**Background**

A regional hospital group disinfects wards, waiting rooms and corridors at night with hand sprayers. Staff are short and coverage varies. The group will buy self-driving indoor robots that spray disinfectant, by open tender. Its own workshops will maintain them.

**Goals**

- Carry 10 litres of ready-mixed disinfectant, enough for at least 30 minutes at full output.
- Wet surfaces up to 1.5 m from the route with a fine mist. Output can change under way, and staff can aim the spray without tools.
- Drive mapped rounds unattended at 0.8 m/s or more.
- Run 4 hours on a charge at a mean draw of 150 W, then resume work without waiting to recharge. Nothing lifted in daily service weighs over 10 kg.
- Show the liquid level from outside, and drain without tools.

**Constraints**

- At most 550 mm wide, 750 mm long and 1,450 mm high, so that it fits its parking bay and staff see over it. At most 55 kg empty.
- Turn round on the spot in a corridor 1.0 m wide.
- Cross 10 mm door thresholds on wet floors. Keep all wheels on floors where one wheel stands 8 mm out of level.
- Climb 5° ramps and hold there without power. When dead, it can be pushed away by hand.
- An emergency stop to ISO 13850 within reach of a standing person. It must stop before a stair edge.
- Indoors, 5 to 40 °C. Liquids are hydrogen peroxide to 3 % or quaternary ammonium, in water. A leak inside must not reach electrical parts.
- Wearing parts can be changed with hand tools.
- 200 robots a year. Target cost is €7,000 each, with tooling paid off over three years.

---

**What the wards ask of the wheels**

I size the drive at the limit: 55 kg empty plus 10 kg of liquid, so 65 kg, or 159 N a wheel on four equal wheels.

- 5° ramp: 638 N × sin 5° × 0.085 m / 4 = 1.2 N m a wheel.
- 10 mm threshold on a 170 mm wheel: 159 N × 0.040 m = 6.4 N m.
- Turning on the spot: each tyre scrubs at its friction limit, and 0.71 of that force lies along the wheel. At a friction of 0.7 this asks 0.7 × 159 × 0.71 × 0.085 = 6.7 N m; at 1.0, 9.6 N m.

Turning therefore sizes the motors, not climbing.

**Choices that shape the robot**

| Question | Chosen | Rejected, and why |
|---|---|---|
| Drive | Four driven 170 mm wheels, skid steering | Two middle drive wheels with 75 mm castors. With half the weight on the drive wheels and wet friction of 0.4 they push 128 N; two front castors carrying 159 N need 148 N at a 10 mm step. |
| Uneven floor | Front axle rocks on one pivot | A rigid frame on solid tyres lifts a wheel. Four sprung wheels need more parts and let a tall body sway. |
| Long hours | Battery slides out at the rear | A fixed battery leaves the robot idle while it charges. |
| Large covers | Thermoformed ABS | Injection moulds for six large shells, at an assumed €300,000, add €500 to each of 600 robots. |

With four driven wheels, the front pair pulls itself up the step and needs only about 35 N from the rear pair. The price is two more motors and scrubbing tyres.

**Torque straight from the hub**

Each wheel holds an outer-rotor motor of 6.3 N m rated and 15 N m peak, with no reducer. Its 675°/s gives 1.0 m/s. Turning and thresholds at full weight exceed the rating, so they are short-time duty within the peak. At peak each pair of motors draws 28.6 A, under its drive's 30 A fuse.

The axle is fixed C45 steel, 15 mm in diameter, bored 8.5 mm for the motor lead and flattened to 13 mm in its clamp. The clamp's face is 56 mm from the tyre's middle. Wheel load and side force in a hard turn give 159 × 56 + 112 × 85 = 18.4 N m. On a section modulus of about 270 mm³ that is 68 MPa, which leaves room for bumps. Two 6202 bearings carry the hub.

Each tyre is bonded to an aluminium rim of its own, which slides onto the hub and is held by six M4 screws from outside. Bonded to the hub itself, a worn tyre would take the hub with it. The rim leaves 19 mm of rubber instead of 22. The peak of 15 N m puts 255 N on the screws' circle of 58.75 mm radius; six screws at 2 kN each and a friction of 0.15 hold 1,800 N. The wheel stays on its axle, as the tyre's 85 mm radius passes out through the arch's 90 mm.

The rear wheels have spring-applied brakes of 6 N m each. The 5° ramp asks 4.7 N m in all. A lever under the tail releases each by hand. Trodden down, it leaves only 16 mm above the floor.

**Four tyres on the floor**

The front axles lie in an aluminium beam on a 12 mm pivot. It rocks 1.3° each way between rubber pads. Across the 424 mm track that is 9.6 mm.

**Mist from the mast**

Six nozzles stand in three pairs at 1,030, 1,130 and 1,230 mm on a mast whose top is 1,300 mm above the floor. They face backward, away from the lidar and camera. Each sits in a ball that tilts 30° by hand. One valve per pair gives three levels of output.

At 6 bar a 0.2 mm orifice passes 0.6 × 0.0314 mm² × 34.6 m/s = 0.039 l/min. Six use 0.235 l/min, so 10 litres last 42 minutes. The 1 l/min pump has ample margin; a relief valve returns the surplus to the tank.

**Liquid above, electricity below**

Tank, pump and valves stand in the upper body; battery, drives and computer lie in the base, where their weight also helps stability. A tray under the tank and pump panel drains beneath the robot. The one board in the body has its own roof. The tank's sump feeds both the pump and the drain. The drain tap sits 288 mm up on the right flank. The liquid falls to it from the sump at 384 mm, and its spout takes a 12 mm hose that leads into a can.

The window on the left shows the level from about 0.8 to 9.4 litres. A display above it gives the level sensor's reading, which goes beyond that at both ends, while the robot is on and not stopped.

**Changing the battery**

The 25.6 V, 30 Ah pack stores 768 Wh, or 5.1 hours at 150 W; with a fifth held back, 4.1 hours. It weighs 6.5 kg and slides on acetal runners onto a self-aligning plug. Two quarter-turn latches free it. It can also charge in place through a socket in the tail.

**Materials and processes at 200 a year**

| Pieces | Material | Process and what it asks |
|---|---|---|
| Side frames, bulkheads, axle carrier | Stainless 304 | Laser-cut, bent, welded; passivated, so no paint to chip |
| Deck, plates, tray, battery bay, pump panel, mast spine | Aluminium 5052-H32 | Laser-cut, bent where needed; pressed-in nuts |
| Hubs, hub covers, rims; rocker, clamps | Aluminium 6061-T6 | Turned; milled |
| Axles | Steel C45 | Turned, milled, zinc-plated |
| Base shell, body ends, top cover, mast covers | ABS | Thermoformed; drafted walls, openings routed or cut afterwards |
| Body sides, doors | ABS | Laser-cut flat sheet |
| Sensor pods, lidar hood, flap and its frame | PA12 | Powder-printed; no tools for small curved shapes |
| Tank; drip tray | HDPE | Rotomoulded; thermoformed |
| Manifold | PP | Sawn, drilled, tapped |
| Nozzle bars; sockets, balls, nuts | Stainless 316 | Sawn and drilled; turned |

Motors, brakes, battery, drives, computer, sensors, level display, pump, valves, filters and fittings are bought.

**Seeing, stopping and wiring**

A lidar and depth camera look ahead. Ultrasonic and infrared sensors cover near obstacles. Four infrared sensors watch for stairs; their beams meet the floor 143 mm beyond the axles. At 0.8 m/s a 50 ms delay uses 40 mm. Stopping in the remaining 103 mm takes 3.1 m/s², or 4.3 N m a wheel. From 1.0 m/s it takes 5.4 m/s²; wet grip of 0.4 gives 3.9, so the drives are set to a limit of 539°/s at the wheel, which is 0.8 m/s. The sensors sit 84 mm inside the tyres' middles, so an edge met at 45° leaves 143 − 84 − 40 = 19 mm. Their beams must land ahead of the tyres' outer edges, still 143 mm beyond the axles, on mounts to be worked out.

A stop button on each side opens a safety relay; with one on the left alone, a person on the right would have to reach round the body. The two are wired in series. Drives and pump lose power, the valves shut and the brakes close, while the computer stays on. One sealed plug joins base and body electrically. Motor leads leave through the axles. Suction hoses are 10 mm outside, pressure hoses 6 mm.

**Building and servicing**

1. Weld the frame; fit drives, sensors and switch.
2. Raise the belly plate with the battery bay, then fit rocker and wheels from below.
3. Lower the electronics tray, wire the open chassis, and close the deck.
4. Fit base shell and lidar, then body frame, tray, tank, pump panel and mast spine.
5. Lower the body sleeve, fit cover and nozzles, pressure-test, and close the mast.

A flap on the left uncovers the strainer and its shut-off valve. A screwed cover on the right opens onto pump, fine filter, valves and board.

**Verdicts against the brief**

| Target | Verdict |
|---|---|
| 10 litres, 30 minutes | Met: about 10.9 litres below the filler neck; 42 minutes calculated |
| Mist at 1.5 m | Not shown: aimed 30° outward, the mist must fly 1.5 / sin 30° = 3 m, which fine drops are unlikely to do. Nozzles that face sideways have to be worked out, then tested |
| Variable output, aim by hand | Met: three levels, 30° each way |
| 0.8 m/s | Met with new tyres: 0.8 m/s as limited. Each millimetre of wear takes 1.2 %, so the limit has to be reset as they wear. Unattended mapped rounds to be tested |
| 4 hours at 150 W; no recharge wait; 10 kg lift | Met by calculation: 4.1 hours with reserve; exchangeable 6.5 kg pack, and the tank is filled from 5-litre cans. Mean draw to be tested |
| Level shown; draining without tools | Met: the window on the left shows it from about 0.8 to 9.4 litres, and the display gives the level sensor's reading beyond that, down to about 0.3 litres; hand tap |
| 550 × 750 × 1,450 mm | Met: 474 × 644 × 1,300 mm, drain tap shut |
| 55 kg empty | 45 kg estimated; to be weighed |
| Turning in 1.0 m | Met: 754 mm circle over the tyres |
| Thresholds; 8 mm unevenness | Torque suffices, wet grip to be tested; 9.6 mm met |
| Ramp, holding, pushing | Ramp and holding met: 1.2 N m needed of 6.3; 12 N m of brakes. Hand releases free the wheels for pushing, but turning the dead robot about its front axle at a friction of 0.7 takes a sideways push of 2 × 0.7 × 159 N × 0.43 m / 0.515 m = 186 N at the tail, which is heavy for one person. An aid for this, such as a trolley under one end, has to be worked out |
| Emergency stop | Buttons 803 mm up, one on each side, in series. To be assessed to ISO 13850 |
| Stair edge | Missed at 45°: 19 mm is left, and stopping at a wet grip of 0.4 takes 82 mm. To be tested once the beams are moved |
| Disinfectants, temperature, leaks | Leaks missed: two drain hoses cross the base, one above a motor drive. Both need outer tubes, joints included, that lead a leak outside; how these seal at the tray drain and the tap has to be worked out. In the body, the manifold stands above the pump's motor and the mast hoses plug in above the valves' coils; motor and coils need shields or sealed housings. Disinfectants and temperature to be tested |
| Hand-tool service | Met for the tyres: each comes off with its rim after six screws; the rest to be tested in the workshop |
| €7,000 | Not costed; formed covers, cut sheet and bought units serve it |

The strainer lies below the full liquid level, so opening it on a filled tank would spill disinfectant. A hand valve at its inlet closes the tank first: its lever stands upright when open and is laid across through the flap. Between the bowl and the catch of the flap's frame a finger has 25 mm to reach it; turning it both ways there is to be tested. Only what the bowl and the hose to the pump hold is then left to catch.

Open points, not yet in the model that follows:

- Before release: stair beams, hose tubes, shields for pump and valves, sideways nozzles, an aid for turning the dead robot.

design.py (build123d, millimetres) builds the pieces and their assembly, and ends with product, the parts list, where each made piece names the folder of its shop programs. Its other words: bodies: what moves as one, the first standing still; joins: how the copies of a body hold; joints: a tree, each at 0 in the pose drawn; flexible: thin and springy; stops: copies that meet at the end of a range; rolls: how it runs on the floor; cables: drawn only; order: each copy with the way it comes from, and how far; show: about six seconds of the product at work; along: threaded on before the wire is fixed; carries: the load of its use; yearly: how many are made in a year; spec: the ratings, loads, sizes and flows of such a product; drives: what moves each axis; tools: tool points with their payload. Part 1 of 5:

FILE: design.py
"""Indoor disinfection robot: four hub motors, a 10 litre tank, and six misting nozzles on a mast."""

import functools
import math

from build123d import *


# ---- Axes. The nose points to -y, the robot's left side to +x.
TYRE_D, TYRE_W = 170, 50
WHEEL_X, AXLE_Y, AXLE_Z = 212, 215, TYRE_D / 2

# ---- Stock
THIN, SHEET, PLATE, HEAVY = 0.91, 1.9, 3.04, 6.35
WALL, COVER_WALL, MAST_WALL, PANE = 3, 2.9, 2.5, 2
INSERT_HOLE = (5, 11)  # diameter and depth, for an M4 insert
CLEAR = {2.5: 2.9, 3: 3.4, 4: 4.5, 5: 5.5, 6: 6.6}
CLINCH = {3: (4.2, 6.3, 1.5), 4: (5.4, 7.9, 2), 5: (6.4, 8.7, 2), 6: (8.7, 11, 4)}  # hole, body, height
PANEL_HOLE = 22.3  # IEC 60947-5-1, for M22 panel devices
G18, G18_PITCH, G18_DRILL = 9.73, 0.907, 8.8  # G1/8 pipe thread, ISO 228

# ---- Base shell
SKIRT_Z, SILL_Z, SIDE_SILL_Z, PLINTH_Z = 54, 72, 81, 394
FLANK_X, TAIL_Y, BASE_DRAFT = 210, 311, 3
ARCH_R, ARCH_X, FLARE, FLARE_R = 90, 196, 27, (92, 122)
CHIN = [(170, SILL_Z - 1), (208, 76), (242, 162)]
CHIN_Y, CHIN_R = 270, 40
GROOVE_Z, GROOVE_R, GROOVE_DEPTH = 199, 2.38, 1.2
FLANK_LINES = [((-190, 293), (42, 316), 1.59, 1), ((62, 316), (0, 232), 4.76, 0.5)]  # from, to, radius, depth; creases as routed grooves
CAMERA_Y, CAMERA_Z, CAMERA_WINDOW = -297.3, 268, (95, 36)
WINDOW_T, WINDOW_STEP, WINDOW_LAP = 6, 3.5, 4  # flange behind the wall
POD_X, POD_Y, POD_Z, POD_D, POD_EDGE, SONAR_D = 158, -289, 328, 40, 4, 27
POD_BLEND = [(20.5, -12), (23, -19), (28, -27)]  # radius and depth where a pod flares into the shoulder
POD_LENGTH, POD_BORE, POD_HOLE, SONAR_DEPTH = 35, 20, 34, 20
POCKET_X, POCKET_Y, POCKET_Z, POCKET = 153, -304, 150, (42, 23, 4.5)
POCKET_LAP, POCKET_FLANGE, GLUE = 5, 8, 0.1
DOOR_Z, DOOR_OPENING, DOOR_LAP = 198, (272, 192, 12), 8
DOOR_SEAL, DOOR_LIFT = 3, 2  # foam, free and squeezed
HINGE_X, HINGE_HOLES, HINGE_PITCH, DOOR_LATCH_X, LATCH_GRIP = 148, (11, -22), 70, -118, 2 * WALL + DOOR_LIFT + 0.1
CAM, CAM_RAMP = (37, 18), (1.5, 15)  # the latch's tongue; depth and angle of the ramps that draw the door onto its seal
HATCH_Y, HATCH, PLUG_NOTCH = 6, (228, 412, 8), (32, 223)  # notch: width, reach
TAIL_Z, TAIL_SONAR_X, TAIL_SONAR_HOLE, CHARGE_X = 321, 115, 27, -45  # in the tail
TAP_Y, TAP_Z = -10, 288  # drain tap in the right flank
SHELL_SCREWS = [(-28, -212), (28, -212), (-70, 240), (70, 240)]


def flank(z):
    return FLANK_X - (z - SILL_Z) * math.tan(math.radians(BASE_DRAFT))


def tail(z):
    return TAIL_Y - (z - SILL_Z) * math.tan(math.radians(BASE_DRAFT))


def wall_row(z0, z1, nose, bow):
    return (z0, z1, flank(z0), flank(z1), nose, bow, tail(z1), 34)


# Rows: z at the nose and at the tail, half width at both, nose y, its bow, tail y, corner radius
BUMPER_ROWS = [wall_row(SKIRT_Z, SKIRT_Z, -318, 7), wall_row(150, 150, -311, 8), wall_row(190, 190, -305, 10), wall_row(206, 206, -301, 11), wall_row(254, 254, -298.5, 11)]
SHOULDER_ROWS = [wall_row(299, 350, -296, 11), (380, 380, 183, 187, -257, 8, 290, 34), (382, 382, 149, 149, -244, 0, 277, 41), (PLINTH_Z, PLINTH_Z, 144, 144, -240, 0, 272, 38), (PLINTH_Z, PLINTH_Z, 134, 134, -230, 0, 262, 28)]
SHOULDER_BLENDS = [(0.12, 0.08), (0.22, 0.5), (0.25, 0.3), (0.5, 0.55)]  # shares of the walls below and above each crease
RING_SEAMS = [0, 4, 14, 24, 33, 43, 51, 63, 71, 81, 90, 100, 110]

# ---- Body sleeve, top cover, mast
BODY_X, BODY_FRONT, BODY_REAR, BODY_R, BODY_DRAFT, BODY_TOP = 127.5, -234.5, 264.5, 36.5, 0.8, 859
BODY_MID = (BODY_FRONT + BODY_REAR) / 2
SEAM_Y = (BODY_REAR - BODY_FRONT) / 2 - BODY_R + 2.5
BODY_LEAN = (BODY_TOP - PLINTH_Z) * math.tan(math.radians(BODY_DRAFT))
SIDE_HEIGHT = BODY_TOP - PLINTH_Z - 0.1
LEVEL_Y, LEVEL_Z, LEVEL_WINDOW, LEVEL_LAP = 53, 521, (208, 52), 7
STOP_Y, START_Y, BUTTON_Z = -32, 66, 803
BUTTONS_MID, DOUBLER = (STOP_Y + START_Y) / 2, (310, 64)
RIGHT_STOP_Y, RIGHT_DOUBLER = START_Y, (98, 148)  # opposite the start button; its doubler's middle and length
DISPLAY_Z = 720  # level display, below the start button
SERVICE_Y, SERVICE_Z, SERVICE, SERVICE_GAP, SERVICE_LAP, SERVICE_LIP = -82, 635, (180, 370, 10), 0.5, 12, 18  # cover in the right side
SERVICE_SCREWS = [(x, y) for x in (-81, 81) for y in (-150, 0, 150)]
SEAM_STRIP, STRIP_BEND = (450, 12, 2), (22, 25)  # length, flat, thickness; inside radius, angle
STOP_T, STOP_PLAY, STOP_INSIDE, STOP_GAP = 6, 0.3, (-223.2, 250), 86  # upstand inside the sleeve's foot
FLAP_Y, FLAP_Z, FLAP, FLAP_GAP, FLAP_SLOT = -126, 468, (84, 104), 0.6, (-18, 0)
FLAP_PIVOT, FLAP_CATCH, FLAP_OPEN = (FLAP[0] / 2 - 14, -6.5), (4, 7 - FLAP[1] / 2), 126  # upright pivot: back and inward from the flap's middle
FLAP_LUG, FLAP_RING = FLAP[1] / 2 - FLAP_GAP, 0.8  # a 1 mm O-ring is squeezed between each lug and the frame
LIDAR_Y, LIDAR_Z, LIDAR_NOTCH, LIDAR_CORNER = -272, 452, (64, 72), 6
HOOD_SCREWS = [(-45, 46), (45, 46)]
BADGE_Z, BEDDING, BADGE_RIM = 620, 0.15, 6.5
COVER_GAP, COVER_BAND, COVER_TOP, COVER_BEVEL, COVER_DRAFT = 0.5, 885, 910, 25, 3
COVER_SCREWS = [(x, y) for x in (-70, 70) for y in (-165, 100)]
MAST_Z, MAST_TOP, MAST_FRONT, MAST_SEAM, MAST_REAR, MAST_X, MAST_BEVEL = 946, 1300, 133, 168, 238, (90, 86), 13
PEDESTAL_ROWS = [(880, 117, 100, 254, 28), (902, 107, 116, 249, 28), (924, 98, 127, 245, 26), (MAST_Z, 93, 131, 242, 24)]  # z, half width, front, rear, corner
MAST_HATCH_Y, MAST_HATCH = 186, (146, 78, 6)
FILLER_D, FILLER_HOLE = 64, 70
NOZZLE_X, NOZZLE_Y, NOZZLE_Z, NOZZLE_HOLE = 35, 244, (1030, 1130, 1230), 28
MAST_SCREW_X, MAST_SCREW_Z = 48, (985, 1180)
POST_X, POST_Z, POST = 18, (985, 1262), 16

# ---- Hub motor, about its axis: z outward from the tyre's middle, profiles as (radius, z)
RIM_R, SEAT_R, BORE_R, BEARING_R, AXLE_R, BEARING_W = 65, 63, 54.5, 17.49, 7.49, 11  # 6202 bearings: pressed into 35 N7 seats, sliding on a 15 g6 axle
HUB_BACK, HUB_FLOOR, HUB_WEB, HUB_DISH, HUB_FACE = -22, 8, 19.5, 21, TYRE_W / 2
SHOULDER_Z, STACK_R, STACK_Z, AIR_GAP = HUB_FLOOR - 1, 49, (-16, 12), 0.5  # a spring washer between shoulder and bearing takes up the end play
WASHER_STRIP, WASHER_SQUEEZE = 0.8, 0.3  # it preloads both bearings against the side force of a skid turn
ENCODER_T, ENCODER_GAP = 2.5, 0.5  # the ring's thickness, and the reading gap that the head is bonded to
RIM_Z, RIM_FACE, TYRE_SEAT_R, RIM_LIP_R, RIM_TAP = 18, 22.5, 66, 68, 8  # the tyre's own rim slides onto the hub and is screwed to its face
HUB_OUTSIDE = [(SEAT_R - 0.5, HUB_BACK), (SEAT_R, HUB_BACK + 1), (SEAT_R, RIM_Z - 0.5), (SEAT_R - 0.5, RIM_Z)]
HUB_FRONT = [(52.5, RIM_Z), (52.5, HUB_DISH)]
RIM_OUTSIDE = [(TYRE_SEAT_R - 0.5, HUB_BACK + 0.3), (TYRE_SEAT_R, HUB_BACK + 0.8), (TYRE_SEAT_R, -HUB_BACK), (RIM_LIP_R, -HUB_BACK), (RIM_LIP_R, HUB_FACE - 1), (RIM_LIP_R - 1, HUB_FACE), (65.5, HUB_FACE), (64, RIM_FACE)]  # the tyre's seat is knurled, drawn plain
RIM_INSIDE = [(SEAT_R + 0.03, HUB_BACK + 0.3), (SEAT_R + 0.03, RIM_Z), (53, RIM_Z), (53, RIM_FACE)]
HUB_INSIDE = [(BORE_R + 0.6, HUB_BACK), (BORE_R, HUB_BACK + 1.2), (BORE_R, HUB_FLOOR), (BEARING_R + 0.5, HUB_FLOOR), (BEARING_R, HUB_FLOOR + 0.5), (BEARING_R, HUB_FLOOR + BEARING_W), (15, HUB_FLOOR + BEARING_W), (15, HUB_WEB)]
WINDING_ROOM = (27, STACK_R + AIR_GAP, 16)  # inner and outer radius, z of its floor
RING_STEP = 0.8  # the magnet ring is centred by the turned bore; its nose stands free beyond it
SPOKES, SPOKE_W, SPOKE_R, SPOKE_DEPTH = 6, 9, (31, 48), 2.5
CAP_D, CAP_BOLT_R, CAP_TAP = 54, 21, 5.5
COVER_BOLT_R, COVER_TAP, LID_BACK, BOSS_END = 58.75, 9, -27, -42
O_GROOVE = (BORE_R - 1.6, -20.75, 2.5)  # root radius, z, width, for a 105 x 2 O-ring
LID_SPIGOT = [(BORE_R - 0.63, -16.5), (BORE_R - 0.03, -17.5), (BORE_R - 0.03, HUB_BACK), (RIM_R - 0.5, HUB_BACK), (RIM_R, HUB_BACK - 0.5), (RIM_R, LID_BACK)]
LID_BOSS = [(22, BOSS_END), (23, BOSS_END + 1), (23, LID_BACK)]
LID_INSIDE = [(50, -16.5), (50, HUB_BACK), (BEARING_R + 0.5, HUB_BACK), (BEARING_R, HUB_BACK - 0.5), (BEARING_R, HUB_BACK - BEARING_W), (14.5, HUB_BACK - BEARING_W), (14, -33.5), (14, BOSS_END + 1), (12, BOSS_END + 1), (12, BOSS_END)]
AXLE_END, AXLE_TIP, FLAT_Z, FLATS, STATOR_Z, STATOR_R, COLLAR_R = -93, 18.5, -56, 13, -4, 9.5, 10.5
STATOR_SEAT_R = STATOR_R + 0.02  # the keyed stator is pressed against the collar, 19 H7 on s6, since its torque reverses
AXLE_LONG = [(AXLE_R - 0.6, AXLE_END), (AXLE_R, AXLE_END + 1.2), (AXLE_R, HUB_BACK), (COLLAR_R, HUB_BACK), (COLLAR_R, STATOR_Z)]
AXLE_SHORT = [(AXLE_R - 0.5, AXLE_TIP), (AXLE_R, AXLE_TIP - 0.8), (AXLE_R, SHOULDER_Z), (STATOR_R - 0.3, SHOULDER_Z), (STATOR_SEAT_R, SHOULDER_Z - 0.6), (STATOR_SEAT_R, STATOR_Z)]
LEAD_BORE, LEAD_BORE_END, LEAD_POINT, LEAD_FLOOR, LEAD_SLOT = 8.5, -11, 1.55, 1.5, (-13.2, 16.6, 7.5)  # slot: middle, length, width
KEY, KEY_Z, KEY_DEPTH = (10, 4), 1.2, 2.5  # DIN 6885 A
BRAKE_D, BRAKE_BOLT_R, BRAKE_SCREWS, BRAKE_FLOAT = 76, 31, [(-22.5, 12), (22.5, 12)], 1  # the rotor floats on splines; its air gap is set inside the brake
RELEASE_Z, RELEASE_REACH, RELEASE_DROOP, RELEASE_SWING = (-46, -43), 100, 14, 25  # hand release, under the tail
TREAD_BLOCKS, TYRE_BORE_R = 30, TYRE_SEAT_R - 1.5  # the tyre is stretched and bonded onto its rim

# ---- Axle clamp and chassis
FRAME_X, FRAME_Y, FRAME_Z, DECK_Z, BULKHEAD_Z, DECK_Y = 160, 258, 110, 351, 300, 228
FRAME_TOP, BELLY_Z = DECK_Z - PLATE, FRAME_Z - SHEET
CLAMP_X, CLAMP, SEAT, CLAMP_BOTTOM = 138, (36, 78), (36, 2 * (FRAME_Y - AXLE_Y)), 0.2 - FLATS / 2
CLAMP_SLOT, CLAMP_CORNER, LEAD_IN = 15.1, 3, 0.5
CLAMP_TOP = FRAME_Z - AXLE_Z
CLAMP_BOLTS = [(x, y) for x in (-9.5, 9.5) for y in (-30.5, 30.5)]
CLAMP_CAP_BOLTS, CLAMP_TAP = [(0, -14), (0, 14)], 15
# The front axles lie in a beam that rocks on a 12 x 70 shoulder screw, so that all four tyres bear on an uneven floor
PIVOT_Z, PIVOT_D, PIVOT_LENGTH, BUSH = 90, 12, 70, (14, 20, 1, 15)  # bush: outside, flange, its thickness, length
ROCKER_PLAY = 0.8  # along the pivot; the width between the carrier's bent flanges scatters by 0.5
ROCKER, ROCKER_TOP, ROCKER_POCKET, ROCKER_NOTCH = (2 * CLAMP_X + CLAMP[0], PIVOT_LENGTH - 2 * PLATE - 2 * BUSH[2] - ROCKER_PLAY), 16, (22, 116, 44), (86, 116)  # pocket: from, to, width
CARRIER_X, CARRIER_EAR, CARRIER_LIP, CARRIER_TAPER = 140, 14, 94, 80  # half length, radius at the pivot, z of the flanges' ends, x where they begin
ROCKER_BOLTS = [(side * CLAMP_X, y) for side in (1, -1) for _, y in CLAMP_CAP_BOLTS]
BUMP_X, BUMP = 120, (20, 20, 3)
ROCK = round(math.degrees((CLAMP_TOP - PLATE - ROCKER_TOP - BUMP[2]) / (BUMP_X + BUMP[0] / 2)), 1)
BELLY_FRONT, OVERSIZE = -178, 5.5  # holes under washers, which take up where a cleat was bonded
BELLY_BOLTS = [(x, y) for x in (-138, 138) for y in (-150, 0, 150)]
DECK_BOLTS = [(x, y) for x in (-149, 149) for y in (-200, 0, 200)]
SKIRT_CLEATS, CLEAT = [(x, y) for x in (-192, 192) for y in (-55, 55)], (11, 30, 20)
GROMMETS, GROMMET_D = [(x, y) for x in (-100, 100) for y in (-64, -32)], 17
CABLE_CLIPS = [(x, y) for x in (-100, 100) for y in (-125, 90)]
DRIVE_Z, DRIVE, DRIVE_HOLES = 225, (150, 97, 31), [(x, y) for x in (-68, 68) for y in (-35, 35)]
CAMERA_HOLES = [(-22.5, CAMERA_Z), (22.5, CAMERA_Z)]
CLIFFS, CLIFF_HOLES, CLIFF_TILT, CLIFF_BOSS = [(-128, 124), (128, 124)], [(-12, 0), (12, 0)], 40, 8  # on both bulkheads: x, z
CLIFF_DROP = 24  # from a sensor's screws to its lower edge, so that its beams pass under the skirt

# ---- Battery and electrics
BATTERY, BATTERY_Y = (170, 272, 140), -10.4
RUNNER_T, RUNNER_X, RUNNER_Y, RUNNER_SINK = 4, 60, (15, 225), 9.4
RUNNER_W, RUNNER_ENDS, RUNNER_RAMP = 20, (-7, 255), 30
BATTERY_Z = FRAME_Z + RUNNER_T
BAY_X, BAY_Y, BAY_Z = 86.5, (-6, 234), 262
MOUTH, BAY_FLARE = (188, 260), (22, 22)  # the bulkhead's opening: width, top; the bay's guide ears: length along y, angle
BAY_TOP, BAY_TAB_Y, PLUG_Z = BAY_Z + SHEET, BATTERY_Y - 0.5, 228
BAY_BOLTS = [(x, y) for x in (-107, 107) for y in (15, 158)]
PLUG_HOLES = [(-28, PLUG_Z), (28, PLUG_Z)]
CONVERTER_AT, ROUTER_AT, BOX_HOLE = (-44, 52), (44, 52), 42
BOX_BOLTS = [(x, y + way * BOX_HOLE) for x, y in (CONVERTER_AT, ROUTER_AT) for way in (-1, 1)]
RAIL_Y, RAIL_BOLTS = 170, [(-72, 170), (72, 170)]
RAIL_UNITS = {"diode": (-70, 18), "terminals": (-36, 45), "relay": (4, 22.5), "contactor": (50, 54)}  # x, width
TRAY_Y, TRAY, TRAY_Z = -163, (228, 156), FRAME_Z + 15
TRAY_MOUNTS = [(x, TRAY_Y + y) for x in (-95, 95) for y in (-69, 69)]
COMPUTER_X, COMPUTER, COMPUTER_HOLES = -67, (94, 104, 46), [(x, y) for x in (-38, 38) for y in (-58, 58)]
STANDOFF = 8
CONTROLLER_X, CONTROLLER, CONTROLLER_Z = 49, (130, 120), TRAY_Z + STANDOFF
SOCKET_ROWS = {
    -52: ("serial", "right range", "right sonar", "front right cliff", "front left cliff", "left sonar", "left range"),
    -28: ("right drive", "rear right cliff", "rear right sonar", "body", "rear left sonar", "rear left cliff"),
    52: ("inertial", "right brake", "speaker", "relay", "power", "left brake", "left drive"),
}
CONTROLLER_SOCKETS = {name: (16 * k - 8 * (len(row) - 1), y) for y, row in SOCKET_ROWS.items() for k, name in enumerate(row)}
BOARD_T, BOARD_INSET = 1.6, 5
INERTIAL_AT, INERTIAL_HOLES = (20, -55), [(-20, 0), (20, 0)]
SWITCH_AT, SPEAKER_AT, BATTERY_LATCH_Z = (122, 200), (-124, 190), 279  # on the rear bulkhead: x, z
FUSE_Z, MAIN_FUSE_X, FUSE_BOX_X, FUSE_CASE, FUSE_WINDOW, FUSE_HOLES = 277, -82, 88, (88, 26, 26), (66, 13), [(-39, 0), (39, 0)]  # behind the battery door
SPEAKER_HOLES = [(-20, -20), (20, 20)]
BODY_PLUG_AT, NUT_T = (70, -209), 2.8  # in front of the pump panel, on its dry side
WIRING_Y, WIRING_HATCH = -135, (150, 110, 15)  # in the deck, shut by the foot plate

# ---- Body frame and liquid system
UPRIGHT_LENGTH, UPRIGHT_TAP = 480, 15  # 20 x 20 profile, slot 6
UPRIGHTS = [(x, y) for x in (-100, 100) for y in (-180, 196)]
FOOT_Z = DECK_Z + PLATE
TOP_Z = FOOT_Z + UPRIGHT_LENGTH
PLATE_Y, STRAP_Y, FOAM, FOAM_SQUEEZE = 8, (LEVEL_Y - 49.5, LEVEL_Y + 49.5), 6, 2  # the straps hug the sight ribs
FOOT_BOLTS = [(x, y) for x in (-100, 100) for y in (-152, *STRAP_Y, 168)]  # round 320 x 200
BODY_CLEATS = [(x, y) for x in (-103, 103) for y in (-130, BUTTONS_MID, 150)]
DRIP_Y, DRIP, DRIP_WALL, DRIP_BOLTS = -5, (178, 380, 22), 2, [(0, -60), (0, 160)]
DRIP_Z, DRIP_LIP = FOOT_Z + DRIP_WALL, (168, 12)  # the pump panel's lip leads drops into the tray
DRAIN_AT, DRAIN_OUT, DRAIN_HOLE = (-35, -110), (-35, -55), 22.5
TANK, TANK_R, TANK_WALL, TANK_Z, NECK_TOP = (168, 250, 268), 15, 4, 400, 892
SUMP, SUMP_R, SUMP_X, PORT_D, PORT_REACH = (120, 52, 16), 10, 34, 14, 22  # pump and drain draw from its floor
BEARER_Y, BEARER_W, BEARER_X, BEARER_BOLT_X = (-30, 136), 40, 90, 103
BEARER_BOLTS = [(x, y) for y in BEARER_Y for x in (-BEARER_BOLT_X, BEARER_BOLT_X)]
SIGHT_RIB = (232, 76, 210, 20)  # across the tank, width, height, above its floor
SUMP_Z, TANK_DRAIN_AT, DRAIN_WAY = TANK_Z - SUMP[2], (-SUMP_X, LEVEL_Y), 26
SUCTION_Z, STRAINER_X = SUMP_Z - 13, 56
RETURN_AT, PROBE_AT = (54, -44), (-50, -44)
PANEL_Y, PANEL_Z, PANEL_BOLTS = -190, (445, 825), [(x, z) for x in (-100, 100) for z in (470, 800)]
LINE_Y, PUMP_AT, STRAINER_AT, FILTER_AT, MANIFOLD_AT = -160, (-16, 548), (STRAINER_X, 470), (-77, 630), (5, 715)  # x, z
PUMP_HOLES, CLIP_HOLES = [(x, z) for x in (-34, 34) for z in (45, 100)], [(0, -12), (0, 12)]
MANIFOLD, MANIFOLD_TOP, VALVE_X, MANIFOLD_BOLTS, GALLERY_D, PORT_TAP, PORT_DRILL = (100, 40, 32), 12, (-33, 0, 33), [(-22, -13), (22, -13)], 5, 8.5, 12
LIMITER_D, LIMITER_HOLE = 7, 7.3  # steel sleeves take the screws' preload through the manifold, whose PP would creep
STRAINER, FINE_FILTER, STRAINER_TURN, BOWL_THREAD = (32, 10, 36, 55), (24, 6, 28, 46), 25, 8  # bowl, hose, half height, reach of the bowl
VALVE_LIFT = 8  # room for a spanner on the stud's hexagon
PANEL_GROMMETS = [(70, 790), (-62, 686)]
SPRAY_BOARD, SPRAY_X, SPRAY_Y, SPRAY_Z = (100, 70), -65, -70, 755
BOARD_BOLTS, BOARD_ROOF = [(SPRAY_X - 16, SPRAY_Y + y) for y in (-35, 35)], -105
SPRAY_SOCKETS = {"display": (-41, -18), "pump": (-32, -27), "level": (-14, -27), "supply": (12, -27), "valve 1": (2, 27), "valve 2": (16, 27), "valve 3": (30, 27)}
SPINE_X, SPINE_Y, SPINE_TOP, SPINE_FOOT = 65, (171, MAST_REAR - MAST_WALL - 20), 1276, 90
SPINE_TOE, SPINE_HEEL, SPINE_GUSSET = 112, 209, 62
SPINE_BOLTS = [(x, y) for x in (-79, 79) for y in (122, 200)]
BAR, BAR_PLUG = (96, 22.225, 19.05), 7.6
RISER_X, RISER_Y, HOSE_Z = (-38, -46, -54), 181, 812

# ---- Nozzle swivel, about the ball's centre
BALL_R, BALL_BORE, STEM_R, STEM_END, STEM_TAP, STEM_DRILL = 8, 3.3, 3.5, 17, 7, 10
SWIVEL_D, SWIVEL_HEX, SWIVEL_RANGE = 18, 19.05, 30
SOCKET_SHOULDER = SPINE_Y[1] - NOZZLE_Y
SOCKET_END = SOCKET_SHOULDER - 9.5
SOCKET_NOSE = [(SWIVEL_D / 2 - 0.7, -3), (SWIVEL_D / 2, -3.7), (SWIVEL_D / 2, -14)]
SOCKET_STEM = [(G18 / 2 - 0.7, SOCKET_END), (G18 / 2, SOCKET_END + 0.7), (G18 / 2, SOCKET_SHOULDER)]
SOCKET_INSIDE = [(7.5, -3), (7.5, -6.6), (4.6, -6.6), (4.6, -9.5), (2.5, -9.5)]
SOCKET_RELIEFS = [(8.2, -14, 2), (4.1, SOCKET_SHOULDER, 1.5)]  # root radius, shoulder, width
SEAL_Z = -5.8
NUT_OUTSIDE = [(10.5, -9), (11, -8.5), (11, 4.2), (10.25, 4.95)]  # knurled, drawn plain
NUT_INSIDE = [(SWIVEL_D / 2, -9), (SWIVEL_D / 2, -1.5), (8.5, -1.5), (8.5, 1.06), (6.9, 4.07), (6.9, 4.95)]


# ================================================================ Skin

UP = (Align.CENTER, Align.CENTER, Align.MIN)
DOWN = (Align.CENTER, Align.CENTER, Align.MAX)
# Outer faces of the leaning walls: y up the wall, z outward; the sleeve's have their origin at the foot
LEFT_WALL = Plane((BODY_X, 0, PLINTH_Z), (0, 1, 0), Vector(1, 0, 0).rotate(Axis.Y, -BODY_DRAFT))
RIGHT_WALL = Plane((-BODY_X, 0, PLINTH_Z), (0, -1, 0), Vector(-1, 0, 0).rotate(Axis.Y, BODY_DRAFT))
FRONT_WALL = Plane((0, BODY_FRONT, PLINTH_Z), (1, 0, 0), Vector(0, -1, 0).rotate(Axis.X, -BODY_DRAFT))
TAIL_WALL = Plane((0, tail(DOOR_Z), DOOR_Z), (-1, 0, 0), Vector(0, 1, 0).rotate(Axis.X, BASE_DRAFT))
TAIL_BAND = Plane((0, tail(TAIL_Z), TAIL_Z), TAIL_WALL.x_dir, TAIL_WALL.z_dir)
TAP_WALL = Plane((-flank(TAP_Z), TAP_Y, TAP_Z), (0, -1, 0), Vector(-1, 0, 0).rotate(Axis.Y, BASE_DRAFT))
POD_FACE, POCKET_FACE = Plane((POD_X, POD_Y, POD_Z), (1, 0, 0), (0, -1, 0)), Plane((POCKET_X, POCKET_Y, POCKET_Z), (1, 0, 0), (0, -1, 0))
TAIL_HOLES = [((-CHARGE_X, 0), PANEL_HOLE), ((TAIL_SONAR_X, 0), TAIL_SONAR_HOLE), ((-TAIL_SONAR_X, 0), TAIL_SONAR_HOLE)]


def mix(p, q, share):
    return [a + (b - a) * share for a, b in zip(p, q)]


def eased(rows, step):
    """Rows at even steps along the given ones, each crease rounded over one step."""
    fine = [rows[0]]
    for p, q in zip(rows, rows[1:]):
        count = round((q[0] - p[0]) / step)
        fine += [mix(p, q, k / count) for k in range(1, count + 1)]
    return [fine[0], *(mix(b, mix(a, c, 0.5), 0.5) for a, b, c in zip(fine, fine[1:], fine[2:])), fine[-1]]


def flare(y, z):
    """How far a wheel arch swells out of the flank."""
    share = (FLARE_R[1] - math.hypot(abs(y) - AXLE_Y, max(z - AXLE_Z, 0))) / (FLARE_R[1] - FLARE_R[0])
    share = min(max(share, 0), 1)
    return FLARE * share * share * (3 - 2 * share)


def base_ring(z0, z1, x0, x1, nose, bow, rear, r):
    """Points round the base at one row, from the middle of the nose."""
    quarter = [math.radians(a) for a in range(0, 91, 18)]
    half = [((x0 - r) * k / 6, nose) for k in range(6)]
    half += [(x0 - r + r * math.sin(a), nose + r - r * math.cos(a)) for a in quarter]
    half += [mix((x0, nose + r), (x1, rear - r), k / 35) for k in range(1, 35)]
    half += [(x1 - r + r * math.cos(a), rear - r + r * math.sin(a)) for a in quarter]
    half += [((x1 - r) * k / 6, rear) for k in range(5, -1, -1)]
    points = []
    for x, y in half:
        along = (y - nose) / (rear - nose)
        y += bow * (x / x0) ** 2 * max(1 - 4 * along, 0)
        z = z0 + (z1 - z0) * along
        points.append(Vector(x + flare(y, z) * min(x / (x0 - r), 1) ** 2, y, z))
    return points + [Vector(-p.X, p.Y, p.Z) for p in points[-2:0:-1]]


def base_section(row, below, above, inset, knots):
    """The base's outline at one row, inset square to the wall that runs from below to above."""
    ring, below, above = base_ring(*row), base_ring(*below), base_ring(*above)
    ways = [(b - a).normalized() for a, b in zip(ring[-1:] + ring, ring[1:] + ring[:1])]
    points = [p - way.cross(q - o).normalized() * inset for p, way, o, q in zip(ring, ways, below, above)]
    if row[0] in (SKIRT_Z, PLINTH_Z):
        points = [Vector(p.X, p.Y, row[0] - inset) for p in points]
    points.append(points[0])
    spans = zip(RING_SEAMS, RING_SEAMS[1:] + [len(ring)])
    return Wire([Edge.make_spline(points[a : b + 1], parameters=knots[a : b + 1]) for a, b in spans])


@functools.cache
def base_form(inset):
    """The base as one solid: a smooth bumper with its arches, then straight walls between blended creases."""
    ring, knots = base_ring(*BUMPER_ROWS[-1]), [0]
    for a, b in zip(ring, ring[1:] + ring[:1]):
        knots.append(knots[-1] + (b - a).length)
    rows = eased(BUMPER_ROWS, 8)
    wires = [base_section(row, rows[max(k - 1, 0)], rows[min(k + 1, len(rows) - 1)], inset, knots) for k, row in enumerate(rows)]
    lofts, foot, top = [wires[::-1]], wires[0], wires[-1]
    rows = [BUMPER_ROWS[-1], *SHOULDER_ROWS]
    for below, row, above, blend in zip(rows, rows[1:], rows[2:], SHOULDER_BLENDS):
        start, end = mix(row, below, blend[0]), mix(row, above, blend[1])
        spots = [(start, below, row), (mix(row, mix(start, end, 0.5), 0.5), start, end), (end, row, above)]
        wires = [base_section(*spot, inset, knots) for spot in spots]
        lofts += [[wires[0], top], wires[::-1]]
        top = wires[-1]
    return Solid(Shell([Face(foot), *(face for wires in lofts for face in Shell.make_loft(wires).faces()), Face(top)])).fix()


def arch_line():
    """The trim of one flank, in y and z: two arches and the sill between them."""
    sill = math.degrees(math.asin((AXLE_Z - SIDE_SILL_Z) / ARCH_R))
    with BuildLine() as trim:
        rear = CenterArc((AXLE_Y, AXLE_Z), ARCH_R, -15, 195 + sill)
        front = CenterArc((-AXLE_Y, AXLE_Z), ARCH_R, -sill, 195 + sill)
        Line(rear @ 1, front @ 0)
    return trim.wire()


def chin_line():
    """The trim of the bumper's two corners, in x and z."""
    with BuildSketch() as trim:
        with BuildLine():
            FilletPolyline(*CHIN, radius=CHIN_R)
            Polyline(CHIN[-1], (CHIN[-1][0], CHIN[0][1]), CHIN[0])
        make_face()
        mirror(about=Plane.YZ)
    return trim.sketch


def groove_line():
    """Centres of the round groove across the nose, which runs out at both corners."""
    ring = base_ring(*mix(BUMPER_ROWS[2], BUMPER_ROWS[3], (GROOVE_Z - BUMPER_ROWS[2][0]) / (BUMPER_ROWS[3][0] - BUMPER_ROWS[2][0])))
    out = lambda k: (ring[k + 1] - ring[k - 1]).cross(Vector(0, 0, 1)).normalized()
    return Spline([ring[k] + out(k) * (GROOVE_R - GROOVE_DEPTH + 3 * (abs(k) == 10)) for k in range(-10, 11)])


def flank_line(side, start, end, radius, depth):
    """Centres along a styling groove in a flank, which runs out at both ends."""
    spots = [(mix(start, end, share), lift) for share, lift in ((0, depth + 0.3), (0.1, 0), (0.9, 0), (1, depth + 0.3))]
    return [Vector(side * (flank(z) + radius - depth + lift), y, z) for (y, z), lift in spots]


def hinge_holes(across):
    return [(HINGE_X + across, way * HINGE_PITCH / 2) for way in (-1, 1)]


def hatch_outline():
    """The plinth's opening for the body frame, with a notch over the body plug."""
    with BuildSketch() as hatch:
        with Locations((0, HATCH_Y)):
            Rectangle(*HATCH[:2])
        with Locations((BODY_PLUG_AT[0], 0)):
            Rectangle(*PLUG_NOTCH, align=(Align.CENTER, Align.MAX))
        fillet(hatch.vertices(), HATCH[2])
    return hatch.sketch


def make_base_shell():
    arches = arch_line()
    with BuildPart() as trims:
        with Locations((0, 0, SILL_Z)):
            Box(600, 700, 40, align=DOWN)
        for side in (1, -1):
            with BuildSketch(Plane.YZ.offset(side * ARCH_X)):
                with BuildLine():
                    add(arches)
                    Line(arches @ 0, arches @ 1)
                make_face()
            extrude(amount=side * 60)
            with BuildSketch(Plane.XZ.offset(side * CHIN_Y)):
                add(chin_line())
            extrude(amount=side * 60)
        with BuildSketch(Plane.XZ.offset(250)):
            with Locations((0, CAMERA_Z)):
                SlotOverall(*CAMERA_WINDOW)
            with Locations((POD_X, POD_Z), (-POD_X, POD_Z)):
                Circle(POD_HOLE / 2)
            with Locations((POCKET_X, POCKET_Z), (-POCKET_X, POCKET_Z)):
                RectangleRounded(*POCKET)
        extrude(amount=80)
        with BuildSketch(Plane.XZ.offset(-280)):  # battery opening and hinge holes
            with Locations((0, DOOR_Z)):
                RectangleRounded(*DOOR_OPENING)
                with Locations(hinge_holes(HINGE_HOLES[0])):
                    Circle(CLEAR[4] / 2)
        extrude(amount=-40)
        with BuildSketch(Plane(TAIL_BAND.origin, TAIL_BAND.x_dir, (0, 1, 0))):  # charging socket and rear sensors
            for spot, d in TAIL_HOLES:
                with Locations(spot):
                    Circle(d / 2)
        extrude(amount=8, both=True)
        with BuildSketch(Plane(TAP_WALL.origin, z_dir=(1, 0, 0))):
            Circle(PANEL_HOLE / 2)
        extrude(amount=8, both=True)
        with BuildSketch(Plane.XY.offset(PLINTH_Z + 1)):
            add(hatch_outline())
            with Locations(SHELL_SCREWS):
                Circle(CLEAR[4] / 2)
        extrude(amount=-10)
    path = groove_line()
    grooves = [Solid.sweep(Face(Wire.make_circle(GROOVE_R, Plane(path @ 0, z_dir=path % 0))), path)]
    for side in (1, -1):
        for line in FLANK_LINES:
            rings = [Wire.make_circle(line[2], Plane(p, (-side, 0, 0), (0, *Vector(line[1]) - Vector(line[0]))[:3])) for p in flank_line(side, *line)]
            grooves.append(Solid.make_loft(rings, ruled=True))
    with BuildPart() as shell:
        add(base_form(0), clean=False)
        add(base_form(WALL), mode=Mode.SUBTRACT, clean=False)
        add(trims.solids() + grooves, mode=Mode.SUBTRACT, clean=False)
    return shell.part


def tapered(inset, plane, size, height, draft, skirt=0):
    """A drafted block on a rounded rectangle (width, length, radius), inset all round and carried on below its plane by skirt."""
    grow = skirt * math.tan(math.radians(draft)) - inset
    with BuildPart() as block:
        with BuildSketch(plane.offset(-skirt)):
            RectangleRounded(size[0] + 2 * grow, size[1] + 2 * grow, size[2] + grow)
        extrude(amount=height + skirt, taper=draft)
    return block.part


def body_form(inset, beyond=0):
    return tapered(inset, Plane((0, BODY_MID, PLINTH_Z)), (2 * BODY_X, BODY_REAR - BODY_FRONT, BODY_R), BODY_TOP - PLINTH_Z + beyond, BODY_DRAFT, beyond)


def body_end(way):
    with BuildPart() as panel:
        add(body_form(0))
        add(body_form(WALL, 1), mode=Mode.SUBTRACT)
        split(bisect_by=Plane((0, BODY_MID + way * SEAM_Y, 0), z_dir=(0, way, 0)))
    return panel.part


def lidar_notch():
    with BuildSketch() as notch:
        RectangleRounded(LIDAR_NOTCH[0], 2 * LIDAR_NOTCH[1], LIDAR_CORNER)
    return notch.sketch


def make_body_front():
    with BuildPart() as panel:
        add(body_end(-1))
        with BuildSketch(FRONT_WALL):
            add(lidar_notch())
            with Locations(HOOD_SCREWS):
                Circle(CLEAR[3] / 2)
        extrude(amount=10, both=True, mode=Mode.SUBTRACT)
    return panel.part


def make_body_rear():
    return body_end(1)


def service_outline(grow):
    with BuildSketch() as outline:
        RectangleRounded(SERVICE[0] + 2 * grow, SERVICE[1] + 2 * grow, SERVICE[2] + min(max(grow, -1), 1))
    return outline.sketch


def make_body_side(left):
    with BuildPart() as panel:
        with BuildSketch():
            with Locations((BODY_MID if left else -BODY_MID, 0.05)):
                Rectangle(2 * SEAM_Y - 0.1, SIDE_HEIGHT, align=(Align.CENTER, Align.MIN))
            if left:
                with Locations((LEVEL_Y, LEVEL_Z - PLINTH_Z)):
                    SlotOverall(*LEVEL_WINDOW, rotation=90, mode=Mode.SUBTRACT)
                with Locations((FLAP_Y, FLAP_Z - PLINTH_Z)):
                    RectangleRounded(*FLAP, 3, mode=Mode.SUBTRACT)
                with Locations((STOP_Y, BUTTON_Z - PLINTH_Z), (START_Y, BUTTON_Z - PLINTH_Z), (START_Y, DISPLAY_Z - PLINTH_Z)):
                    Circle(PANEL_HOLE / 2, mode=Mode.SUBTRACT)
            else:
                with Locations((-SERVICE_Y, SERVICE_Z - PLINTH_Z)):
                    add(service_outline(0), mode=Mode.SUBTRACT)
                with Locations((-RIGHT_STOP_Y, BUTTON_Z - PLINTH_Z)):
                    Circle(PANEL_HOLE / 2, mode=Mode.SUBTRACT)
        extrude(amount=-WALL)
    return panel.part


def make_service_cover():
    with BuildPart() as cover:
        with BuildSketch():
            add(service_outline(-SERVICE_GAP))
            with Locations(*SERVICE_SCREWS, (0, 0)):
                Circle(CLEAR[4] / 2, mode=Mode.SUBTRACT)
        extrude(amount=-WALL)
    return cover.part


def make_service_frame():
    with BuildPart() as frame:
        with BuildSketch():
            add(service_outline(SERVICE_LAP))
            add(service_outline(-SERVICE_LIP), mode=Mode.SUBTRACT)
            with Locations(SERVICE_SCREWS):
                Circle(CLINCH[4][0] / 2, mode=Mode.SUBTRACT)
        extrude(amount=-SHEET)
    return frame.part


def make_button_doubler():  # takes a blow on the stop button to the cleats
    return plate(DOUBLER, WALL, [([(y - BUTTONS_MID, 0) for y in (STOP_Y, START_Y)], PANEL_HOLE)])


def make_right_doubler():  # ends short of the service frame
    middle, length = RIGHT_DOUBLER
    return plate((length, DOUBLER[1]), WALL, [([(middle - RIGHT_STOP_Y, 0)], PANEL_HOLE)])


def make_sleeve_stop():  # locates the sleeve and keeps run-off out of the hatch
    inset = WALL + STOP_PLAY
    with BuildPart() as stop:
        with BuildSketch():
            with Locations((0, BODY_MID)):
                RectangleRounded(2 * (BODY_X - inset), BODY_REAR - BODY_FRONT - 2 * inset, BODY_R - inset)
            with Locations((0, sum(STOP_INSIDE) / 2)):
                RectangleRounded(HATCH[0], STOP_INSIDE[1] - STOP_INSIDE[0], BODY_R - 12, mode=Mode.SUBTRACT)
            with Locations((0, BODY_FRONT)):
                Rectangle(STOP_GAP, 40, mode=Mode.SUBTRACT)
        extrude(amount=STOP_T)
    return stop.part


def make_seam_strip():  # bonded behind each upright seam of the sleeve, and bent into its corner
    (length, flat, thick), (radius, angle) = SEAM_STRIP, STRIP_BEND
    back = (radius + thick / 2) * math.tan(math.radians(angle / 2))
    corner = Vector(back, -thick / 2)
    with BuildPart() as strip:
        with BuildSketch(Plane.XZ):
            add(bent([(-flat, -thick / 2), corner, corner + Vector(back + 3, 0).rotate(Axis.Z, -angle)], thick, [radius]))
        extrude(amount=length / 2, both=True)
    return strip.part


def make_level_window():
    with BuildPart() as pane:
        with BuildSketch():
            SlotOverall(LEVEL_WINDOW[0] + 2 * LEVEL_LAP, LEVEL_WINDOW[1] + 2 * LEVEL_LAP, rotation=90)
        extrude(amount=-PANE)
    return pane.part


def window_outline(grow):
    with BuildSketch() as outline:
        SlotOverall(CAMERA_WINDOW[0] + 2 * grow, CAMERA_WINDOW[1] + 2 * grow)
    return outline.sketch


def make_camera_window(rebated=True):
    with BuildPart() as pane:
        with BuildSketch(Plane.XY.offset(-WINDOW_T)):
            add(window_outline(WINDOW_LAP))
        extrude(amount=WINDOW_T - WINDOW_STEP * rebated)
        with BuildSketch():
            add(window_outline(-0.2))
        extrude(amount=-WINDOW_STEP)
    return pane.part


def shield(inset):
    with BuildPart() as badge:
        with BuildSketch() as outline:
            with BuildLine():
                ThreePointArc((0, 32), (15, 31), (29, 27))
                ThreePointArc((29, 27), (29, 6), (26, -14))
                ThreePointArc((26, -14), (14, -25), (0, -33))
                mirror(about=Plane.YZ)
            make_face()
            if inset:
                offset(amount=-inset, kind=Kind.INTERSECTION)
            fillet(outline.vertices().filter_by(lambda v: abs(v.X) > 1 or v.Y < 0), 3)
        extrude(amount=WALL)
    return badge.part


def make_badge_surround():
    return shield(0)


def make_badge():
    return shield(BADGE_RIM)


def make_flap():
    """It swings out when the strip behind its pivot is pressed, or by its slot."""
    with BuildPart() as flap:
        with BuildSketch():
            with Locations(((FLAP_GAP - 1.3) / 2, 0)):
                RectangleRounded(FLAP[0] - FLAP_GAP - 1.3, 2 * FLAP_LUG, 2.6)
            with Locations(FLAP_SLOT):
                SlotOverall(24, 7, rotation=90, mode=Mode.SUBTRACT)
        extrude(amount=-WALL)
        with BuildSketch(Plane.XZ.offset(FLAP_LUG - 8), Plane.XZ.offset(-FLAP_LUG)):  # lugs
            with Locations(FLAP_PIVOT):
                Circle(3.5)
                Rectangle(7, 4, align=(Align.CENTER, Align.MIN))
                Circle(1.55, mode=Mode.SUBTRACT)
        extrude(amount=8)
        with Locations((*FLAP_CATCH, -WALL)):
            Cylinder(3.05, 2, align=UP, mode=Mode.SUBTRACT)
    return flap.part


def make_flap_frame():
    boss, pivot = FLAP_LUG + FLAP_RING, (FLAP_PIVOT[0], FLAP_PIVOT[1] + WALL)
    with BuildPart() as frame:
        with BuildSketch():
            RectangleRounded(FLAP[0] + 20, FLAP[1] + 18, 6)
            with Locations((1.5, 0)):
                RectangleRounded(FLAP[0] + 3, 2 * boss, 2, mode=Mode.SUBTRACT)
            with Locations((FLAP_CATCH[0] + 7, FLAP_CATCH[1] + 6)):
                RectangleRounded(56, 18, 3, align=(Align.MAX, Align.MAX))
        extrude(amount=-3.5)
        with BuildSketch(Plane.XZ.offset(boss), Plane.XZ.offset(-boss - 7.5)):
            with Locations(pivot):
                Circle(3.4)
        extrude(amount=7.5)
        with Locations((pivot[0], 0, pivot[1])):
            Cylinder(1.65, FLAP[1] + 20, rotation=(90, 0, 0), mode=Mode.SUBTRACT)
        with Locations(FLAP_CATCH):
            Cylinder(3.05, 2, align=DOWN, mode=Mode.SUBTRACT)
    return frame.part


def canopy(inset):
    with BuildPart() as block:
        add(tapered(inset, Plane((0, 24, 20), (1, 0, 0), (0, 1, 0)), (78, 106, 15), 57 - inset, 4, skirt=inset))
        fillet(block.edges().group_by(Axis.Y)[-1], 7 - inset)
    return block.part


def make_lidar_hood():
    with BuildPart() as hood:
        with BuildSketch() as surround:
            Polygon((-56, 0.3), (56, 0.3), (49, 90), (-49, 90), align=None)
            fillet(surround.vertices().group_by(Axis.Y)[-1], 18)
        extrude(amount=8.5)
        fillet(hood.edges().group_by(Axis.Z)[-1].filter_by_position(Axis.Y, 5, 100), 3)
        add(canopy(0))
        split(bisect_by=Plane.XY)
        add(canopy(2.5), mode=Mode.SUBTRACT)
        Box(72, 50, 30, mode=Mode.SUBTRACT)
        with Locations(HOOD_SCREWS):
            Cylinder(1.15, 7.2, align=UP, mode=Mode.SUBTRACT)
    return hood.part


def base_behind(face, inset, shift):
    """The base's solid as a piece on that face sees it, shifted outward for the glue."""
    return Pos(0, 0, shift) * face.location.inverse() * base_form(inset)


def make_sensor_pod(left=True):
    """Its flared foot is saddled on the shoulder, and its spigot stands in the wall."""
    r = POD_D / 2
    with BuildPart() as pod:
        with BuildSketch(Plane.XZ):
            with BuildLine():
                Line((0, 0), (r - POD_EDGE, 0))
                RadiusArc((r - POD_EDGE, 0), (r, -POD_EDGE), POD_EDGE)
                Spline((r, -POD_EDGE), *POD_BLEND)
                Polyline(POD_BLEND[-1], (POD_BLEND[-1][0], -2 * POD_LENGTH), (0, -2 * POD_LENGTH), (0, 0))
            make_face()
        revolve(axis=Axis.Z)
        add(base_behind(POD_FACE, 0, GLUE), mode=Mode.SUBTRACT, clean=False)
        Cylinder(POD_HOLE / 2 - 0.2, POD_LENGTH, align=DOWN)
        Cylinder(SONAR_D / 2, SONAR_DEPTH, align=DOWN, mode=Mode.SUBTRACT)
        Cylinder(POD_BORE / 2, POD_LENGTH, align=DOWN, mode=Mode.SUBTRACT)
    return pod.part if left else mirror(pod.part, Plane.YZ)


def make_sensor_pocket(left=True):
    """Its rim lies flush in the bumper, and its flange is saddled on the wall from inside."""
    width, height, corner = POCKET[0] - 0.3, POCKET[1] - 0.3, POCKET[2] - 0.15
    with BuildPart() as flange:
        with BuildSketch(Plane.XY.offset(-POCKET_FLANGE)):
            RectangleRounded(width + 2 * POCKET_LAP, height + 2 * POCKET_LAP, corner + POCKET_LAP)
        extrude(amount=20)
        add(base_behind(POCKET_FACE, WALL, -GLUE), mode=Mode.INTERSECT, clean=False)
    with BuildPart() as pocket:
        with BuildSketch(Plane.XY.offset(-26)):
            RectangleRounded(width, height, corner)
        extrude(amount=40)
        add(base_behind(POCKET_FACE, 0, 0), mode=Mode.INTERSECT, clean=False)
        add(flange.part)
        with BuildSketch(Plane.XY.offset(-23)):
            RectangleRounded(width - 3.2, height - 3.2, corner - 1.6)
        extrude(amount=40, mode=Mode.SUBTRACT)
        with Locations((-12, -3, -26), (12, -3, -26)):
            Cylinder(CLEAR[3] / 2, 3, align=UP, mode=Mode.SUBTRACT)
        with Locations((0, -3, -26)):
            Cylinder(3, 3, align=UP, mode=Mode.SUBTRACT)
    return pocket.part if left else mirror(pocket.part, Plane.YZ)


def cover_form(inset):
    """The top cover as one solid: band, bevel and the pedestal that narrows up into the mast."""
    band = 0.93 * inset  # the upright band thins in forming
    width, length, corner = (size - 2 * BODY_LEAN - 2 * band for size in (2 * BODY_X, BODY_REAR - BODY_FRONT, 2 * BODY_R))
    lean = math.tan(math.radians(COVER_DRAFT))
    rows = [(BODY_TOP - 14, -14 * lean), (COVER_BAND - 0.48 * inset, (COVER_BAND - BODY_TOP) * lean), (COVER_TOP - inset, (COVER_BAND - BODY_TOP) * lean + COVER_BEVEL - 0.5 * inset)]
    with BuildPart() as lid:
        for z, step in rows:
            with BuildSketch(Plane((0, BODY_MID, z))):
                RectangleRounded(width - 2 * step, length - 2 * step, corner / 2)
        loft(ruled=True)
        fillet([e for z, _ in rows[1:] for e in lid.edges().filter_by_position(Axis.Z, z - 0.01, z + 0.01)], 7 - inset)
    with BuildPart() as pedestal:
        for z, half, front, rear, r in PEDESTAL_ROWS:
            with BuildSketch(Plane((0, (front + rear) / 2, z - inset * (1 if z == MAST_Z else 0.35)))):
                RectangleRounded(2 * (half - 0.93 * inset), rear - front - 1.86 * inset, r - inset)
        loft()
        fillet(pedestal.edges().group_by(Axis.Z)[-1], 6.5 - inset)
        add(lid.part)
    return pedestal.part


def make_top_cover():
    with BuildPart() as cover:
        add(cover_form(0))
        add(cover_form(COVER_WALL), mode=Mode.SUBTRACT)
        split(bisect_by=Plane.XY.offset(BODY_TOP + COVER_GAP))
        with BuildSketch(Plane.XY.offset(COVER_TOP - 6)):  # openings
            with Locations((0, LEVEL_Y)):
                Circle(FILLER_HOLE / 2)
            with Locations(COVER_SCREWS):
                Circle(CLEAR[4] / 2)
        extrude(amount=8, mode=Mode.SUBTRACT)
        with BuildSketch(Plane((0, MAST_HATCH_Y, MAST_Z - 6))):
            RectangleRounded(*MAST_HATCH)
        extrude(amount=8, mode=Mode.SUBTRACT)
    return cover.part


def mast_outline(grow, foot):
    slope = (MAST_X[0] - MAST_X[1]) / (MAST_TOP - MAST_Z)
    low, high = MAST_X[0] + grow + slope * (MAST_Z - foot), MAST_X[1] + grow
    return [(-low, foot), (low, foot), (high, MAST_TOP + grow), (-high, MAST_TOP + grow)]


def bevel_top(form, inset):
    """The blended bevel round the mast's top; the skirt's edge, which is trimmed off, stays square."""
    top = form.faces().sort_by(Axis.Z)[-1]
    skirt = max(top.edges(), key=lambda e: (e.length > MAST_X[1], -abs(e.center().Y - MAST_SEAM)))
    bevelled = form.chamfer(MAST_BEVEL - inset * (2 - math.sqrt(2)), None, top.edges() - [skirt])
    slopes = [f for f in bevelled.faces() if 0.5 < f.normal_at().Z < 0.9]
    rims = [e for f in slopes for e in f.edges() if e.bounding_box().size.Z < MAST_BEVEL / 3]
    return bevelled.fillet(9 - inset, rims)


def mast_back_form(inset):
    skirt = 12
    grow = skirt * math.tan(math.radians(COVER_DRAFT)) - inset
    with BuildPart() as form:
        with BuildSketch(Plane.XZ.offset(skirt - MAST_SEAM)):
            Polygon(*mast_outline(grow, MAST_Z - 40 - grow), align=None)
        extrude(amount=MAST_SEAM - skirt - MAST_REAR + inset, taper=COVER_DRAFT)
        fillet(form.edges().group_by(Axis.Y)[-1].filter_by_position(Axis.Z, MAST_Z + 20, MAST_TOP - 20), 20 - inset)
    return bevel_top(form.solid(), inset)


def make_mast_back():
    with BuildPart() as shell:
        add(mast_back_form(0))
        add(mast_back_form(MAST_WALL), mode=Mode.SUBTRACT)
        split(bisect_by=Plane.XZ.offset(-MAST_SEAM), keep=Keep.BOTTOM)
        split(bisect_by=Plane.XY.offset(MAST_Z + 0.2))
        with BuildSketch(Plane.XZ.offset(-MAST_REAR)):
            with Locations([(x, z) for x in (-NOZZLE_X, NOZZLE_X) for z in NOZZLE_Z]):
                Circle(NOZZLE_HOLE / 2)
            with Locations([(x, z) for x in (-MAST_SCREW_X, MAST_SCREW_X) for z in MAST_SCREW_Z]):
                Circle(CLEAR[4] / 2)
        extrude(amount=6, mode=Mode.SUBTRACT)
    return shell.part


def mast_front_form(inset):
    skirt = 14
    grow = 12 * math.tan(math.radians(COVER_DRAFT)) - inset
    with BuildPart() as form:
        with BuildSketch(Plane.XZ.offset(-MAST_SEAM - skirt)):
            Polygon(*mast_outline(grow - MAST_WALL - 0.6, MAST_Z + 0.3 - grow), align=None)
        extrude(amount=MAST_SEAM + skirt - MAST_FRONT - inset, taper=COVER_DRAFT)
        fillet(form.edges().group_by(Axis.Y)[0].filter_by_position(Axis.Z, MAST_Z + 20, MAST_TOP - 20), 27 - inset)
        rim = form.edges().filter_by_position(Axis.Y, 0, MAST_SEAM + skirt - 1)
        fillet(rim.filter_by_position(Axis.Z, 0, MAST_Z + 20), 15.5 - inset)
    return bevel_top(form.solid(), inset + MAST_WALL + 0.6)


def make_mast_front():
    with BuildPart() as panel:
        add(mast_front_form(0))
        add(mast_front_form(MAST_WALL), mode=Mode.SUBTRACT)
        split(bisect_by=Plane.XZ.offset(-MAST_SEAM - 2))
    return panel.part

def make_battery_door():
    with BuildPart() as door:
        with BuildSketch():
            RectangleRounded(DOOR_OPENING[0] + 2 * DOOR_LAP, DOOR_OPENING[1] + 2 * DOOR_LAP, DOOR_OPENING[2] + DOOR_LAP)
            with Locations((-DOOR_LATCH_X, 0)):
                Circle(PANEL_HOLE / 2, mode=Mode.SUBTRACT)
            with Locations([(-x, y) for x, y in hinge_holes(HINGE_HOLES[1])]):
                Circle(CLEAR[4] / 2, mode=Mode.SUBTRACT)
        extrude(amount=WALL)
    return door.part


def cleat(reach, lean, hole, depth):
    """A block that is bonded to a leaning wall, reach from its screw."""
    back, width, height = CLEAT
    with BuildPart() as block:
        with BuildSketch(Plane.XZ):
            Polygon((-back, 0), (reach, 0), (reach - height * math.tan(math.radians(lean)), height), (-back, height), align=None)
        extrude(amount=width / 2, both=True)
        Cylinder(hole / 2, depth, align=UP, mode=Mode.SUBTRACT)
    return block.part


SKIRT_REACH = flank(FRAME_Z) - WALL - 0.15 - SKIRT_CLEATS[-1][0]
BODY_REACH = BODY_X - (TOP_Z + PLATE - PLINTH_Z) * math.tan(math.radians(BODY_DRAFT)) - WALL - 0.05 - BODY_CLEATS[-1][0]
POST_LENGTH = SPINE_Y[1] - SHEET - MAST_FRONT - MAST_WALL


def make_skirt_cleat():
    return cleat(SKIRT_REACH, BASE_DRAFT, *INSERT_HOLE)


def make_body_cleat():
    return cleat(BODY_REACH, BODY_DRAFT, OVERSIZE, CLEAT[2])


def make_mast_post():
    with BuildPart() as post:
        Box(POST, POST, POST_LENGTH, align=DOWN)
        Cylinder(INSERT_HOLE[0] / 2, INSERT_HOLE[1], align=DOWN, mode=Mode.SUBTRACT)
    return post.part


# ================================================================ Wheels


def turned(*profile):
    """A solid of revolution about z through (radius, z) points."""
    with BuildPart() as part:
        with BuildSketch(Plane.XZ):
            Polygon(*profile, align=None)
        revolve(axis=Axis.Z)
    return part.part


def ring(bore, outside, z0, z1):
    return turned((bore / 2, z0), (outside / 2, z0), (outside / 2, z1), (bore / 2, z1))


def bolt_circle(radius, count, first=0):
    return [(radius * math.cos(a), radius * math.sin(a)) for a in (math.radians(first + 360 * k / count) for k in range(count))]


def tap_hole(d, depth, pitch, beyond=2.5):
    """A tapped blind hole below z = 0: the thread at its major diameter, the tap drill beyond it."""
    core = (d - pitch) / 2
    return turned((0, 0), (0, -depth - beyond), (core, -depth - beyond), (core, -depth), (d / 2, -depth), (d / 2, 0))
